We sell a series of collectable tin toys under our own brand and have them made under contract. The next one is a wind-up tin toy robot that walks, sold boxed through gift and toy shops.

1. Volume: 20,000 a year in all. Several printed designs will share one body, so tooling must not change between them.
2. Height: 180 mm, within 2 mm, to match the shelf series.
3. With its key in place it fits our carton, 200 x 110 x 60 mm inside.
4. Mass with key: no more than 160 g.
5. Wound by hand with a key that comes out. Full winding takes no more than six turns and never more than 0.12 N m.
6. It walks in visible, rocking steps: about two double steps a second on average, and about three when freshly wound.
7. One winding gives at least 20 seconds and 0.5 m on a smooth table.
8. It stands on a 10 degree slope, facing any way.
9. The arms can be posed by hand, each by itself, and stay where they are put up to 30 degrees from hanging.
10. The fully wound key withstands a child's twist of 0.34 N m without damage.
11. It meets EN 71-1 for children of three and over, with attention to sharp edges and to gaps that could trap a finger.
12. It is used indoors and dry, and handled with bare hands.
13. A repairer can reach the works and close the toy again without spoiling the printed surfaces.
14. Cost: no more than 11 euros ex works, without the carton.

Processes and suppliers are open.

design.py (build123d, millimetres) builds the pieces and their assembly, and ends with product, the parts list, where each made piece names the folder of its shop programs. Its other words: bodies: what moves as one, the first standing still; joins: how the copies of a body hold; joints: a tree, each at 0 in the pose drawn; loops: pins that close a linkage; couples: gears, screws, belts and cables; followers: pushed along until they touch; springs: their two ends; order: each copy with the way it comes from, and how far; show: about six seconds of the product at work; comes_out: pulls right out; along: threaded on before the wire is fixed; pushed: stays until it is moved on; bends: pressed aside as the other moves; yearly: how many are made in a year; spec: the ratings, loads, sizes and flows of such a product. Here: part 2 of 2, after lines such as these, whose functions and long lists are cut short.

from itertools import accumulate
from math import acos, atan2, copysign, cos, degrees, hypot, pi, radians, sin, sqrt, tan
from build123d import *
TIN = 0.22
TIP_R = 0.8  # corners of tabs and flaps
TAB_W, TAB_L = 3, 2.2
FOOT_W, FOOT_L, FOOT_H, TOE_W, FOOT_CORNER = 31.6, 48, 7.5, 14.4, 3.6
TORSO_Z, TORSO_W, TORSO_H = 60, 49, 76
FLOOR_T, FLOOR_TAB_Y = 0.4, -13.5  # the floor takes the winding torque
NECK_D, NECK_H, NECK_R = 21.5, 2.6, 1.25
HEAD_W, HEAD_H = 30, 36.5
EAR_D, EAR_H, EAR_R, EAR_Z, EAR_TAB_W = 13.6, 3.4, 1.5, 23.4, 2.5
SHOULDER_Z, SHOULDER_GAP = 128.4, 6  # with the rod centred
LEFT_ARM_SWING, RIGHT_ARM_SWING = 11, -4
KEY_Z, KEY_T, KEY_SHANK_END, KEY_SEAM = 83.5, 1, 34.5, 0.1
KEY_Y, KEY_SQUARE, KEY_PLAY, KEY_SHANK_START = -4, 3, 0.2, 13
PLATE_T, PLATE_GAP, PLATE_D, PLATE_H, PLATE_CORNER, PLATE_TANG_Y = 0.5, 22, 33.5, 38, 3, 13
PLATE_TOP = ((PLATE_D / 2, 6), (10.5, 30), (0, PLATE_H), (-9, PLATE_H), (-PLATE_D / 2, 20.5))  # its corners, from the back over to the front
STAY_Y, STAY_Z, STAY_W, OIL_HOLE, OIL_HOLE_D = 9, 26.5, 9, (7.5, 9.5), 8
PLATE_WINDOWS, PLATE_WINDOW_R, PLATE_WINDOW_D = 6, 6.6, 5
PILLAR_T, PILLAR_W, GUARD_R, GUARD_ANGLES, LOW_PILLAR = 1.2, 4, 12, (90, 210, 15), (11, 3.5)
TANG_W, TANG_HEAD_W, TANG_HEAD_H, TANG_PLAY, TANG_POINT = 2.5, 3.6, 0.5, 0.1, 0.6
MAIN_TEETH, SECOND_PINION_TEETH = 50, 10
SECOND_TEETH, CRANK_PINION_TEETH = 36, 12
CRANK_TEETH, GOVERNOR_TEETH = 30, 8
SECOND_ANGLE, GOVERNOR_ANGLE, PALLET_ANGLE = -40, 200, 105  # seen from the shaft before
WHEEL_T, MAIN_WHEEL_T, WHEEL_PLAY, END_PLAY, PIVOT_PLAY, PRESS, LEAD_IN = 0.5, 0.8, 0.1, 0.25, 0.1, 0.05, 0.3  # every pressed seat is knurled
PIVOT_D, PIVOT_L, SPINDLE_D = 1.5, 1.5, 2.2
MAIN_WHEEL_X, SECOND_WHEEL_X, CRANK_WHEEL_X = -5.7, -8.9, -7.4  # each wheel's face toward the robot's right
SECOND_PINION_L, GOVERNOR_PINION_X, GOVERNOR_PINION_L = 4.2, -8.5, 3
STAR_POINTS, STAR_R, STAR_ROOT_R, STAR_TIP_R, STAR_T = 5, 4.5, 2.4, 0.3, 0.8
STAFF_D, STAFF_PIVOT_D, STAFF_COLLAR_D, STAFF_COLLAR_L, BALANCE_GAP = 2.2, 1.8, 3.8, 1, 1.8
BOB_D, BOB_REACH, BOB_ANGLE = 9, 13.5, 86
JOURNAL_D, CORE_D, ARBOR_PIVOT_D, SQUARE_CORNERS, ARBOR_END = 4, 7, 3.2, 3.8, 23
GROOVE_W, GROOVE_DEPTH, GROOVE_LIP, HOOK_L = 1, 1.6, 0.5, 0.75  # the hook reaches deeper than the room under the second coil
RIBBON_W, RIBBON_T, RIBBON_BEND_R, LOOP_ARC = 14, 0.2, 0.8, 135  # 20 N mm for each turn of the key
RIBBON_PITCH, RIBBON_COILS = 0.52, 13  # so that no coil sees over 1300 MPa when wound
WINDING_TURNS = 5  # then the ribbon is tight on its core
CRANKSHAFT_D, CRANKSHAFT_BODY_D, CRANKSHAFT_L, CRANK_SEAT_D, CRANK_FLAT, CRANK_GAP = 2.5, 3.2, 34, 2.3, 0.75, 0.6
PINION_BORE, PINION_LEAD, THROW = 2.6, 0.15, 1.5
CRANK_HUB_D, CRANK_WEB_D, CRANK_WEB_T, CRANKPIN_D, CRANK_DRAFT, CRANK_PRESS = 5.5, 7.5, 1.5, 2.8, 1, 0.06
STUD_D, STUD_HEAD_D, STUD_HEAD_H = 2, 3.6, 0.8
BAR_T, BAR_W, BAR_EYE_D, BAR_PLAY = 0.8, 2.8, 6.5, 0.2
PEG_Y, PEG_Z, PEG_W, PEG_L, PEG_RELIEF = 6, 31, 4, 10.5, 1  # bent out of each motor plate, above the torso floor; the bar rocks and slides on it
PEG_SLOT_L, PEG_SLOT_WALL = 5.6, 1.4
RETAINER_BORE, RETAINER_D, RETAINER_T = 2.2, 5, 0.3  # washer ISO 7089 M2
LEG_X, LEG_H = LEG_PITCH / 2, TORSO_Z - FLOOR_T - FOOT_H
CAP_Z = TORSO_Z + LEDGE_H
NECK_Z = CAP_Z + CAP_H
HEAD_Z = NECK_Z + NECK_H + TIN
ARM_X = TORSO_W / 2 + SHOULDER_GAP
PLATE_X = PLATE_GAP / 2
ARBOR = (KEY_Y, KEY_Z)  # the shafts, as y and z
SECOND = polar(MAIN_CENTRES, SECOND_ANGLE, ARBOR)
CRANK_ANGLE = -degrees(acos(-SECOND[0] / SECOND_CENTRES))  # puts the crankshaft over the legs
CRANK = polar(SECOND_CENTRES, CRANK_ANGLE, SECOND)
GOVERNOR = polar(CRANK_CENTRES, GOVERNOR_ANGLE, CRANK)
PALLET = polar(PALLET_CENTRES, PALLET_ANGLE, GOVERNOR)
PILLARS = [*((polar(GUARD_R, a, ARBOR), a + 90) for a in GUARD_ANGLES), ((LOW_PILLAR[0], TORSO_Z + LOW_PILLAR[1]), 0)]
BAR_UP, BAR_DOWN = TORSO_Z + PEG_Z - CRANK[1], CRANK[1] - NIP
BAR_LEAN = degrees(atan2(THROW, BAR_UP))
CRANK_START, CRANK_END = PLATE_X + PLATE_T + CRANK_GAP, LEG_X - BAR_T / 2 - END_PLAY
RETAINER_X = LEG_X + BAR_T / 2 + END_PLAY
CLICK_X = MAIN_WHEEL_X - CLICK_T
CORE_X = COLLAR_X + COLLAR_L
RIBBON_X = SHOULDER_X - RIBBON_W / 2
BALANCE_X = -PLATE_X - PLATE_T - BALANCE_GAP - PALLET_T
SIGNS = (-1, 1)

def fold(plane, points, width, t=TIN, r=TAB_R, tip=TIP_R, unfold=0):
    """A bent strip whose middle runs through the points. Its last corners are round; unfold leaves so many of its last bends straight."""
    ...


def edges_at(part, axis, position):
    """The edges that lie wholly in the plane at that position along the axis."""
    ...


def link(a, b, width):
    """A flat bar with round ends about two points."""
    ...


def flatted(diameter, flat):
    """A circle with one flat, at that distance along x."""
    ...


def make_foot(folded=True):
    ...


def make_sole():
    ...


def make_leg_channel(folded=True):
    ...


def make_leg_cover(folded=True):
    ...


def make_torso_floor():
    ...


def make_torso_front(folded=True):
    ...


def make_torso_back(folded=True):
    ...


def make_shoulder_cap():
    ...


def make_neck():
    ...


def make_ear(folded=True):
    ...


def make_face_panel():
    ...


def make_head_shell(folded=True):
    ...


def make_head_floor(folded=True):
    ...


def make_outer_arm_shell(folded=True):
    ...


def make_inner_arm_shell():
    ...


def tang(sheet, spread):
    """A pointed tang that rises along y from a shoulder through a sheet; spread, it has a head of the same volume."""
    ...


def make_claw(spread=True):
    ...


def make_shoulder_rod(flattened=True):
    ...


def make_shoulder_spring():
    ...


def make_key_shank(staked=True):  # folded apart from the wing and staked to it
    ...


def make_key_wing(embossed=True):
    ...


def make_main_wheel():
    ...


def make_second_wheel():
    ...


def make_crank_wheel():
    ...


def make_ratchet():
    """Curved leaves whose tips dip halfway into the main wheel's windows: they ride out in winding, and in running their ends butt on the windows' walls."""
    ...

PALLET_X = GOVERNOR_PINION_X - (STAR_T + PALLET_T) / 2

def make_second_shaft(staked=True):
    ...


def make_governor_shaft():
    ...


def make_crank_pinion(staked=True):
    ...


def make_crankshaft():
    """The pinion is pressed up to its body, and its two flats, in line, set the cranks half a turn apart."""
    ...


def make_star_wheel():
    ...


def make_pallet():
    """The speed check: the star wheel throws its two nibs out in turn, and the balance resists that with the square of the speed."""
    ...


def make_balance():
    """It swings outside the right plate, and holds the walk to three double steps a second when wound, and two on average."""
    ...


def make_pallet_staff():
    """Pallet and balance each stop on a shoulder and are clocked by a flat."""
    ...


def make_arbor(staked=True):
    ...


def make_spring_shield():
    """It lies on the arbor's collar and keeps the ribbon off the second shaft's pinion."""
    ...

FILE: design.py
RIBBON_R, GRIP_R = RIBBON_BEND_R + RIBBON_T / 2, (CORE_D + RIBBON_T) / 2
COIL_END_R = GUARD_R + (PILLAR_T + RIBBON_T) / 2 - 2 * RIBBON_R
FIRST_PITCH = COIL_END_R - GRIP_R - (RIBBON_COILS - 1) * RIBBON_PITCH
HALF_PITCHES = [FIRST_PITCH / 2] * 2 + [RIBBON_PITCH / 2] * (2 * RIBBON_COILS - 3)
RIBBON_START = (RIBBON_R, GRIP_R - RIBBON_R - HOOK_L)
# The ribbon from its inner end: lengths, and bends as radius and angle
RIBBON = [HOOK_L, (RIBBON_R, 90), (GRIP_R, 180), *((GRIP_R + rise, 180) for rise in accumulate(HALF_PITCHES)), PILLAR_W / 2, (RIBBON_R, -180), PILLAR_W, (RIBBON_R, -LOOP_ARC)]


def make_mainspring():
    """Run down: the first coil grips the core and so keeps its hook in the groove, and the last ends in a closed loop round the top pillar."""
    with BuildPart() as spring:
        with BuildSketch():
            with BuildLine():
                ends = []
                for side in (-RIBBON_T / 2, RIBBON_T / 2):
                    start = at = Vector(RIBBON_START) - Vector(side, 0)
                    heading = Vector(0, 1)
                    for move in RIBBON:
                        if isinstance(move, tuple):
                            run = JernArc(at, heading, move[0] - side * move[1] / abs(move[1]), move[1])
                        else:
                            run = Line(at, at + heading * move)
                        at, heading = run @ 1, run % 1
                    ends.append((start, at))
                for a, b in zip(*ends):
                    Line(a, b)
            make_face()
        extrude(amount=RIBBON_W / 2, both=True)
    return spring.part


def motor_plate(side, arbor_d, folded):
    """Its origin is on the torso floor; the shafts run in its punched holes, and its peg is the walking bar's fulcrum."""
    peg_root = PEG_Z - PLATE_T / 2 - 2 * PLATE_T
    with BuildPart() as plate:
        with BuildSketch() as outline:
            Polygon((-PLATE_D / 2, 0), (PLATE_D / 2, 0), *PLATE_TOP, align=None)
            fillet(outline.vertices().filter_by(lambda v: v.Y > 0), PLATE_CORNER)
            fillet(outline.vertices().group_by(Axis.Y)[0], TIP_R)
            with Locations((PEG_Y - PEG_W / 2 - PEG_RELIEF, peg_root)):
                RectangleRounded(PLATE_D, PLATE_H, PEG_RELIEF, align=(Align.MIN, Align.MIN), mode=Mode.SUBTRACT)
            with Locations(OIL_HOLE):
                Circle(OIL_HOLE_D / 2, mode=Mode.SUBTRACT)
            with Locations((0, -TORSO_Z)):
                for at, d in ((ARBOR, arbor_d), (SECOND, PIVOT_D), (CRANK, CRANKSHAFT_D), (GOVERNOR, PIVOT_D), (PALLET, STAFF_PIVOT_D)):
                    with Locations(at):
                        Circle((d + PIVOT_PLAY) / 2, mode=Mode.SUBTRACT)
                for at, angle in PILLARS:
                    with Locations(at):
                        Rectangle(TANG_W + TANG_PLAY, PILLAR_T + TANG_PLAY, rotation=angle, mode=Mode.SUBTRACT)
        extrude(amount=PLATE_T / 2, both=True)
        add(fold(Plane.YZ.offset(PEG_Y), [(peg_root, 0), (PEG_Z, 0), (PEG_Z, side * PEG_L)], PEG_W, t=PLATE_T, r=PLATE_T))
        under = -FLOOR_T - PLATE_T / 2
        for s in SIGNS:
            add(fold(Plane.YZ.offset(s * PLATE_TANG_Y), [(0, 0), (under, 0), (under, side * TAB_L)], TAB_W, t=PLATE_T, r=PLATE_T / 2, unfold=not folded))
    return plate.part


def make_left_plate(folded=True):
    """The ribbon is oiled through the windows round the arbor."""
    with BuildPart() as plate:
        add(motor_plate(1, JOURNAL_D, folded))
        with Locations((KEY_Y, KEY_Z - TORSO_Z)):
            with PolarLocations(PLATE_WINDOW_R, PLATE_WINDOWS):
                Hole(PLATE_WINDOW_D / 2)
    return plate.part


def make_right_plate(folded=True):
    """Two stays bear in the torso's corners and take the push on the key."""
    y, reach = (PLATE_D - PLATE_T) / 2, TORSO_W / 2 - TIN - PLATE_X - PLATE_T / 2
    with BuildPart() as plate:
        add(motor_plate(-1, ARBOR_PIVOT_D, folded))
        for s in SIGNS:
            add(fold(Plane.XZ.offset(-STAY_Z), [(s * STAY_Y, 0), (s * y, 0), (s * y, -reach)], STAY_W, t=PLATE_T, r=PLATE_T))
    return plate.part


def make_pillar(spread=True):
    with BuildPart() as pillar:
        with BuildSketch(Plane.XZ):
            Rectangle(PILLAR_W, PLATE_GAP)
            with PolarLocations(PLATE_X, 2, start_angle=90):
                add(tang(PLATE_T, spread), rotation=-90)
        extrude(amount=PILLAR_T / 2, both=True)
    return pillar.part


# Walking drive

WEB_X = CRANK_END - CRANK_WEB_T
STUD_X = RETAINER_X + RETAINER_T
STUD_END = STUD_X + STUD_HEAD_H * (STUD_HEAD_D / STUD_D) ** 2  # before it is staked


def make_crank(staked=True):
    """Pressed on until its hole bottoms. The flat lies square to the throw, so that one crank serves both ends of the shaft."""
    with BuildPart() as crank:
        with BuildSketch(Plane.XY.offset(WEB_X)):
            Circle(CRANK_HUB_D / 2)
        extrude(amount=CRANK_START - WEB_X, taper=CRANK_DRAFT)
        with BuildSketch(Plane.XY.offset(WEB_X)):
            with Locations((THROW / 2, 0)):
                Circle(CRANK_WEB_D / 2)
        extrude(amount=CRANK_WEB_T)
        stud = [(STUD_D, RETAINER_X, STUD_X), (STUD_HEAD_D, STUD_X, STUD_X + STUD_HEAD_H)] if staked else [(STUD_D, RETAINER_X, STUD_END)]
        for d, low, high in ((CRANKPIN_D, CRANK_END, RETAINER_X), *stud):
            with BuildSketch(Plane.XY.offset(low)):
                with Locations((THROW, 0)):
                    Circle(d / 2)
            extrude(amount=high - low)
        chamfer(edges_at(crank, Axis.Z, high), LEAD_IN)
        with BuildSketch(Plane.XY.offset(CRANK_START)):
            add(flatted(CRANK_SEAT_D - CRANK_PRESS, CRANK_FLAT), rotation=90)
        extrude(amount=CRANKSHAFT_L / 2 - CRANK_START, mode=Mode.SUBTRACT)
        chamfer(crank.faces().sort_by(Axis.Z)[0].inner_wires()[0].edges(), LEAD_IN)
    return crank.part


def make_walking_bar():
    """An eye for the crankpin, a round tip, and an arm that leans back past the key to a slot for the motor plate's peg."""
    gap = PEG_W + BAR_PLAY
    spine = [(0, BAR_W / 2 - BAR_DOWN), (0, 0), (PEG_Y, BAR_UP - PEG_SLOT_L / 2)]
    with BuildPart() as bar:
        with BuildSketch():
            for a, b in zip(spine, spine[1:]):
                add(link(a, b, BAR_W))
            Circle(BAR_EYE_D / 2)
            Circle((CRANKPIN_D + BAR_PLAY) / 2, mode=Mode.SUBTRACT)
            with Locations((PEG_Y, BAR_UP)):
                RectangleRounded(gap + 2 * PEG_SLOT_WALL, PEG_SLOT_L + 2 * PEG_SLOT_WALL, BAR_T / 2 + PEG_SLOT_WALL)
                RectangleRounded(gap, PEG_SLOT_L, BAR_T / 2, mode=Mode.SUBTRACT)
        extrude(amount=BAR_T / 2, both=True)
    return bar.part


def make_retainer():
    with BuildPart() as retainer:
        with BuildSketch():
            Circle(RETAINER_D / 2)
            Circle(RETAINER_BORE / 2, mode=Mode.SUBTRACT)
        extrude(amount=RETAINER_T)
    return retainer.part


def on_axis(at, x=0, angle=0):
    """Lays a piece's z along the robot's x through that y and z."""
    return Pos(x, *at) * Plane.YZ.location * Rot(0, 0, angle)


def meshed(direction, wheel_teeth, pinion_teeth):
    """The angle at which a pinion, lying in that direction from its wheel, has a gap for the wheel's tooth."""
    return direction + 180 + (180 + direction * wheel_teeth) / pinion_teeth


if __name__ == "__main__":
    foot, sole, channel, cover, ear = make_foot(), make_sole(), make_leg_channel(), make_leg_cover(), make_ear()
    outer, inner, claw, coil = make_outer_arm_shell(), make_inner_arm_shell(), make_claw(), make_shoulder_spring()
    pillar, crank, bar, retainer = make_pillar(), make_crank(), make_walking_bar(), make_retainer()
    sides = [Rot(0, 0, 0), Rot(0, 0, 180)]  # left, right
    arms = [Pos(0, 0, SHOULDER_Z) * Rot(swing, 0, 0) * side * Pos(ARM_X, 0, 0) for side, swing in zip(sides, (LEFT_ARM_SWING, RIGHT_ARM_SWING))]
    torso, head, shoulder = Pos(0, 0, TORSO_Z), Pos(0, 0, HEAD_Z), (0, SHOULDER_Z)
    crankpin = (CRANK[0] + THROW, CRANK[1])
    assembly = Compound(children=[
        torso * make_torso_floor(),  # Torso floor-1
        torso * make_torso_front(),  # Torso front-1
        torso * make_torso_back(),  # Torso back-1
        Pos(0, 0, CAP_Z) * make_shoulder_cap(),  # Shoulder cap-1
        Pos(0, 0, NECK_Z + NECK_H) * Rot(180, 0, 0) * make_neck(),  # Neck-1
        head * make_head_floor(),  # Head floor-1
        head * make_head_shell(),  # Head shell-1
        head * make_face_panel(),  # Face panel-1
        *[side * on_axis((0, HEAD_Z + EAR_Z), HEAD_W / 2 - TIN) * ear for side in sides],  # Ear
        *[side * Pos(LEG_X, 0, FOOT_H) * channel for side in sides],  # Leg channel
        *[side * Pos(LEG_X, 0, FOOT_H) * cover for side in sides],  # Leg cover
        *[side * Pos(LEG_X, 0, 0) * foot for side in sides],  # Foot
        *[side * Pos(LEG_X, 0, TIN) * sole for side in sides],  # Sole
        on_axis(shoulder) * make_shoulder_rod(),  # Shoulder rod-1
        *[side * on_axis(shoulder, TORSO_W / 2) * coil for side in sides],  # Shoulder spring
        *[arm * inner for arm in arms],  # Inner arm shell
        *[arm * outer for arm in arms],  # Outer arm shell
        *[arm * claw for arm in arms],  # Claw
        on_axis((0, TORSO_Z), PLATE_X + PLATE_T / 2) * make_left_plate(),  # Left plate-1
        on_axis((0, TORSO_Z), -PLATE_X - PLATE_T / 2) * make_right_plate(),  # Right plate-1
        *[on_axis(at, 0, angle) * pillar for at, angle in PILLARS],  # Pillar
        on_axis(ARBOR) * make_arbor(),  # Arbor-1
        on_axis(ARBOR, RIBBON_X) * make_mainspring(),  # Mainspring-1
        on_axis(ARBOR, CORE_X) * make_spring_shield(),  # Spring shield-1
        on_axis(ARBOR, CLICK_X) * make_ratchet(),  # Ratchet-1
        on_axis(ARBOR, MAIN_WHEEL_X) * make_main_wheel(),  # Main wheel-1
        on_axis(SECOND, 0, meshed(SECOND_ANGLE, MAIN_TEETH, SECOND_PINION_TEETH)) * make_second_shaft(),  # Second shaft-1
        on_axis(SECOND, SECOND_WHEEL_X) * make_second_wheel(),  # Second wheel-1
        on_axis(CRANK, 0, 90) * make_crankshaft(),  # Crankshaft-1
        on_axis(CRANK, 0, meshed(CRANK_ANGLE, SECOND_TEETH, CRANK_PINION_TEETH)) * make_crank_pinion(),  # Crank pinion-1
        on_axis(CRANK, CRANK_WHEEL_X) * make_crank_wheel(),  # Crank wheel-1
        on_axis(GOVERNOR, 0, meshed(GOVERNOR_ANGLE, CRANK_TEETH, GOVERNOR_TEETH)) * make_governor_shaft(),  # Governor shaft-1
        on_axis(GOVERNOR, GOVERNOR_PINION_X - STAR_T, PALLET_ANGLE - 90) * make_star_wheel(),  # Star wheel-1
        on_axis(PALLET, 0, BOB_ANGLE) * make_pallet_staff(),  # Pallet staff-1
        on_axis(PALLET, PALLET_X, PALLET_ANGLE - 90) * make_pallet(),  # Pallet-1
        on_axis(PALLET, BALANCE_X, BOB_ANGLE) * make_balance(),  # Balance-1
        *[side * on_axis(CRANK) * crank for side in sides],  # Crank
        *[on_axis((CRANK[0] + s * THROW, CRANK[1]), s * LEG_X, s * BAR_LEAN) * bar for s in (1, -1)],  # Walking bar
        *[side * on_axis(crankpin, RETAINER_X) * retainer for side in sides],  # Retainer
        on_axis(ARBOR) * make_key_shank(),  # Key shank-1
        on_axis(ARBOR) * make_key_wing(),  # Key wing-1
    ])

X_WAY, UP, DOWN, BEHIND, OUT_LEFT, OUT_RIGHT = [1, 0, 0], [0, 0, 1], [0, 0, -1], [0, 1, 0], [1, 0, 0], [-1, 0, 0]
TRAIN_RATIO = MAIN_TEETH / SECOND_PINION_TEETH * SECOND_TEETH / CRANK_PINION_TEETH * CRANK_TEETH / GOVERNOR_TEETH
ARMS = (("left", 1, 1), ("right", 2, -1))  # side, copy, way along x
YELLOW, RED, BLUE, SKY, NICKEL, BRIGHT = "#c9c40e paint", "#9c211b paint", "#5b90b2 paint", "#86c0e0 paint", "nickel steel", "steel"
SOFT_STEEL, BRASS = "cold-heading steel C10C", "brass C260"


def made(name, finish, material="steel DC01", **words):
    return {name: {"folder": name.lower().replace(" ", "_"), "material": material, "finish": finish, **words}}


def hinge(name, on, at, x=0, **words):
    return {"name": name, "type": "hinge", "on": on, "moves": name, "at": [x, *at], "axis": X_WAY, **words}


def put(copies, way=None, travel=0):
    return {"put": copies if isinstance(copies, list) else [copies], **({"from": way, "travel": travel} if way else {})}


product = {
    "name": "Wind-up tin robot",
    "yearly": 20000,
    "pieces": {
        **made("Torso floor", BLUE), **made("Torso front", RED, set=True), **made("Torso back", RED, set=True), **made("Shoulder cap", SKY),
        **made("Neck", YELLOW), **made("Head floor", "tin steel", set=True), **made("Head shell", YELLOW, set=True), **made("Face panel", YELLOW), **made("Ear", RED, set=True),
        **made("Leg channel", BLUE, set=True), **made("Leg cover", BLUE, set=True), **made("Foot", RED, set=True), **made("Sole", RED),
        **made("Shoulder rod", NICKEL, BRASS, set=True), **made("Shoulder spring", "stainless steel", "stainless steel 304"),
        **made("Inner arm shell", YELLOW), **made("Outer arm shell", YELLOW, set=True), **made("Claw", NICKEL, set=True),
        **made("Left plate", "brass", BRASS, set=True), **made("Right plate", "brass", BRASS, set=True), **made("Pillar", "zinc steel", set=True),
        **made("Arbor", BRIGHT, SOFT_STEEL, set=True), **made("Mainspring", "blackened steel", "spring steel", flexible=True),
        **made("Ratchet", "blackened steel", "spring steel", flexible=True), **made("Spring shield", "tin steel"),
        **made("Main wheel", "brass", "hard-rolled brass C260"), **made("Second wheel", "brass", BRASS), **made("Crank wheel", "brass", BRASS),
        **made("Second shaft", BRIGHT, SOFT_STEEL, set=True), **made("Governor shaft", BRIGHT, SOFT_STEEL),
        **made("Crank pinion", BRIGHT, SOFT_STEEL, set=True), **made("Crankshaft", BRIGHT, SOFT_STEEL),
        **made("Star wheel", "brass", BRASS), **made("Pallet", "zinc steel"), **made("Pallet staff", BRIGHT, SOFT_STEEL), **made("Balance", "zinc steel"),
        **made("Crank", "white plastic", "acetal (POM)", set=True), **made("Walking bar", "zinc steel"), "Retainer": {"bought": "ISO7089 M2"},
        **made("Key shank", NICKEL, set=True), **made("Key wing", NICKEL, "mild steel S235"),
    },
    "bodies": {  # the shoulder rod floats and turns between its springs, and the shield and the retainers lie loose on their seats
        "frame": ["Torso floor-1"],
        "arbor": ["Arbor-1", "Ratchet-1", "Spring shield-1"],
        "main wheel": ["Main wheel-1"],
        "second shaft": ["Second shaft-1", "Second wheel-1"],
        "crankshaft": ["Crankshaft-1", "Crank pinion-1", "Crank wheel-1", "Crank-1", "Crank-2", "Retainer-1", "Retainer-2"],
        "governor": ["Governor shaft-1", "Star wheel-1"],
        "pallet": ["Pallet staff-1", "Pallet-1", "Balance-1"],
        "key": ["Key shank-1", "Key wing-1"],
        **{f"{side} bar": [f"Walking bar-{k}"] for side, k, _ in ARMS},
        **{f"{side} arm": [f"Inner arm shell-{k}", f"Outer arm shell-{k}", f"Claw-{k}"] for side, k, _ in ARMS},
    },

    "joins": [
        *([f"{a}-1", f"{b}-1", "stake"] for a, b in (
            ("Torso front", "Torso back"), ("Torso front", "Torso floor"), ("Torso back", "Torso floor"), ("Torso front", "Shoulder cap"),
            ("Head floor", "Shoulder cap"), ("Head floor", "Face panel"), ("Head floor", "Head shell"), ("Head shell", "Face panel"),
            ("Left plate", "Torso floor"), ("Right plate", "Torso floor"), ("Arbor", "Ratchet"), ("Second shaft", "Second wheel"), ("Crank pinion", "Crank wheel"), ("Key shank", "Key wing"))),
        *([f"{a}-{k}", f"{b}-{k}", "stake"] for k in (1, 2) for a, b in (
            ("Leg channel", "Leg cover"), ("Leg channel", "Foot"), ("Leg cover", "Foot"), ("Outer arm shell", "Inner arm shell"), ("Claw", "Inner arm shell"), ("Crank", "Retainer"))),
        *([f"{a}-{k}", f"{b}-1", "stake"] for k in (1, 2) for a, b in (("Leg channel", "Torso floor"), ("Leg cover", "Torso floor"), ("Ear", "Head shell"))),
        *([f"Pillar-{k + 1}", plate, "stake"] for k in range(len(PILLARS)) for plate in ("Left plate-1", "Right plate-1")),
        *([a, b, "press"] for a, b in (
            ("Crankshaft-1", "Crank pinion-1"), ("Governor shaft-1", "Star wheel-1"),
            ("Crankshaft-1", "Crank-1"), ("Crankshaft-1", "Crank-2"), ("Pallet staff-1", "Pallet-1"), ("Pallet staff-1", "Balance-1"))),
    ],
    "joints": [
        hinge("arbor", "frame", ARBOR, range=[-360 * WINDING_TURNS, 0]),  # from let down to fully wound; nothing stops it at 0
        hinge("main wheel", "frame", ARBOR, MAIN_WHEEL_X),
        hinge("second shaft", "frame", SECOND),
        hinge("crankshaft", "frame", CRANK),
        hinge("governor", "frame", GOVERNOR, lifted=True),
        hinge("pallet", "frame", PALLET, range=[-19, 11]),  # until a nib bottoms between two points
        *(hinge(f"{side} bar", "crankshaft", (CRANK[0] + s * THROW, CRANK[1]), s * LEG_X) for side, _, s in ARMS),
        {"name": "key", "type": "slide", "on": "arbor", "moves": "key", "at": [ARBOR_END, *ARBOR], "axis": X_WAY, "range": [0, 30], "comes_out": True},
        # The springs' friction holds an arm to about 45 degrees from hanging; higher up it sinks back
        hinge("left arm", "frame", (0, SHOULDER_Z), ARM_X, after={"key": 30}, holds_by=["Shoulder spring-1", "Inner arm shell-1"]),
        hinge("right arm", "frame", (0, SHOULDER_Z), -ARM_X, holds_by=["Shoulder spring-2", "Inner arm shell-2"]),
    ],
    "loops": [{"between": [f"{side} bar", "frame"], "type": "slot", "at": [s * LEG_X, PEG_Y, TORSO_Z + PEG_Z], "axis": X_WAY, "along": [0, -s * THROW, BAR_UP]} for side, _, s in ARMS],
    "couples": [
        {"follows": "crankshaft", "drive": "governor", "ratio": -GOVERNOR_TEETH / CRANK_TEETH, "between": ["Crank wheel-1", "Governor shaft-1"]},
        {"follows": "second shaft", "drive": "crankshaft", "ratio": -CRANK_PINION_TEETH / SECOND_TEETH, "between": ["Second wheel-1", "Crank pinion-1"]},
        {"follows": "main wheel", "drive": "second shaft", "ratio": -SECOND_PINION_TEETH / MAIN_TEETH, "between": ["Main wheel-1", "Second shaft-1"]},
    ],
    "followers": [{"joint": "pallet", "between": ["Pallet-1", "Star wheel-1"], "pushed": True}],
    "bends": [["Ratchet-1", "Main wheel-1"]],
    "springs": [
        {"copy": "Mainspring-1", "from": ["frame", [RIBBON_X, ARBOR[0], ARBOR[1] + GUARD_R + PILLAR_T / 2]], "to": ["arbor", [RIBBON_X, ARBOR[0] + RIBBON_START[0], ARBOR[1] + RIBBON_START[1]]]},
        *({"copy": f"Shoulder spring-{k}", "from": ["frame", [s * TORSO_W / 2, 0, SHOULDER_Z]], "to": [f"{side} arm", [s * ARM_X, 0, SHOULDER_Z]]} for side, k, s in ARMS),
    ],
    "order": [
        {"group": "arbor", "steps": [put("Arbor-1"), put("Main wheel-1", OUT_RIGHT, 15), put("Ratchet-1", OUT_RIGHT, 15)]},
        {"group": "second", "steps": [put("Second shaft-1"), put("Second wheel-1", OUT_RIGHT, 12)]},
        {"group": "crank", "steps": [put("Crank pinion-1"), put("Crank wheel-1", OUT_LEFT, 5), put("Crankshaft-1", OUT_LEFT, 25)]},
        {"group": "governor", "steps": [put("Governor shaft-1"), put("Star wheel-1", OUT_RIGHT, 12)]},
        {"group": "pallet", "steps": [put("Pallet staff-1"), put("Pallet-1", OUT_RIGHT, 15)]},
        {"group": "motor", "steps": [  # the pillars are spread in the right plate first, so that they stand true for the left one
            put("Right plate-1"), put([f"Pillar-{k + 1}" for k in range(len(PILLARS))], OUT_LEFT, 25),
            put("@second", OUT_LEFT, 25), put("@pallet", OUT_LEFT, 30), put("@governor", OUT_LEFT, 25), put("@crank", OUT_LEFT, 35), put("@arbor", OUT_LEFT, 35),
            put("Spring shield-1", OUT_LEFT, 30), put("Mainspring-1", OUT_LEFT, 30), put("Left plate-1", OUT_LEFT, 25), put("Balance-1", OUT_RIGHT, 10),
            *(put(f"{piece}-{k}", [s, 0, 0], 15) for _, k, s in ARMS for piece in ("Crank", "Walking bar", "Retainer"))]},
        *({"group": f"{side} leg", "steps": [put(f"Leg channel-{k}"), put(f"Leg cover-{k}", [-s, 0, 0], 10)]} for side, k, s in ARMS),
        {"group": "head", "steps": [
            put("Head shell-1"), put("Ear-1", OUT_LEFT, 8), put("Ear-2", OUT_RIGHT, 8), put("Face panel-1", UP, 45),
            put("Head floor-1", DOWN, 10), put("Neck-1", DOWN, 10), put("Shoulder cap-1", DOWN, 12)]},
        *({"group": f"{side} hand", "steps": [put(f"Inner arm shell-{k}"), put(f"Claw-{k}", [s, 0, 0], 8)]} for side, k, s in ARMS),
        {"group": "torso", "steps": [
            put("Torso front-1"), put("Torso back-1", BEHIND, 10), put("Shoulder rod-1", OUT_LEFT, 70),
            *(put(copy, [s, 0, 0], 15) for side, k, s in ARMS for copy in (f"Shoulder spring-{k}", f"@{side} hand", f"Outer arm shell-{k}"))]},
        {"group": "key", "steps": [put("Key shank-1"), put("Key wing-1", OUT_LEFT, 12)]},
        put("Torso floor-1"), put("@left leg", DOWN, 10), put("@right leg", DOWN, 10),
        put("@motor", UP, 70), *(put(f"{piece}-{k}", DOWN, 12) for _, k, _ in ARMS for piece in ("Foot", "Sole")),  # the feet go on with the bars' tips in view
        put("@torso", UP, 80), put("@head", UP, 15), put("@key", OUT_LEFT, 30),
    ],
    "spec": {
        "size": [None, None, 180],
        "grams": 120,  # an estimate, with the key
        "loads": [{"joint": "arbor", "newton_metres": 0.34}],  # a child's twist on the wound key, as in EN 71-1
    },
    "show": [
        {"move": {"arbor": -3 * 360}, "seconds": 2},
        *({"move": {"arbor": 90 * k - 3 * 360, "governor": -90 * k * TRAIN_RATIO, "left arm": 15 * (k % 2), "right arm": -11 if k % 2 else 19}, "seconds": 1.25, "steady": True} for k in range(1, 5)),
    ],
}
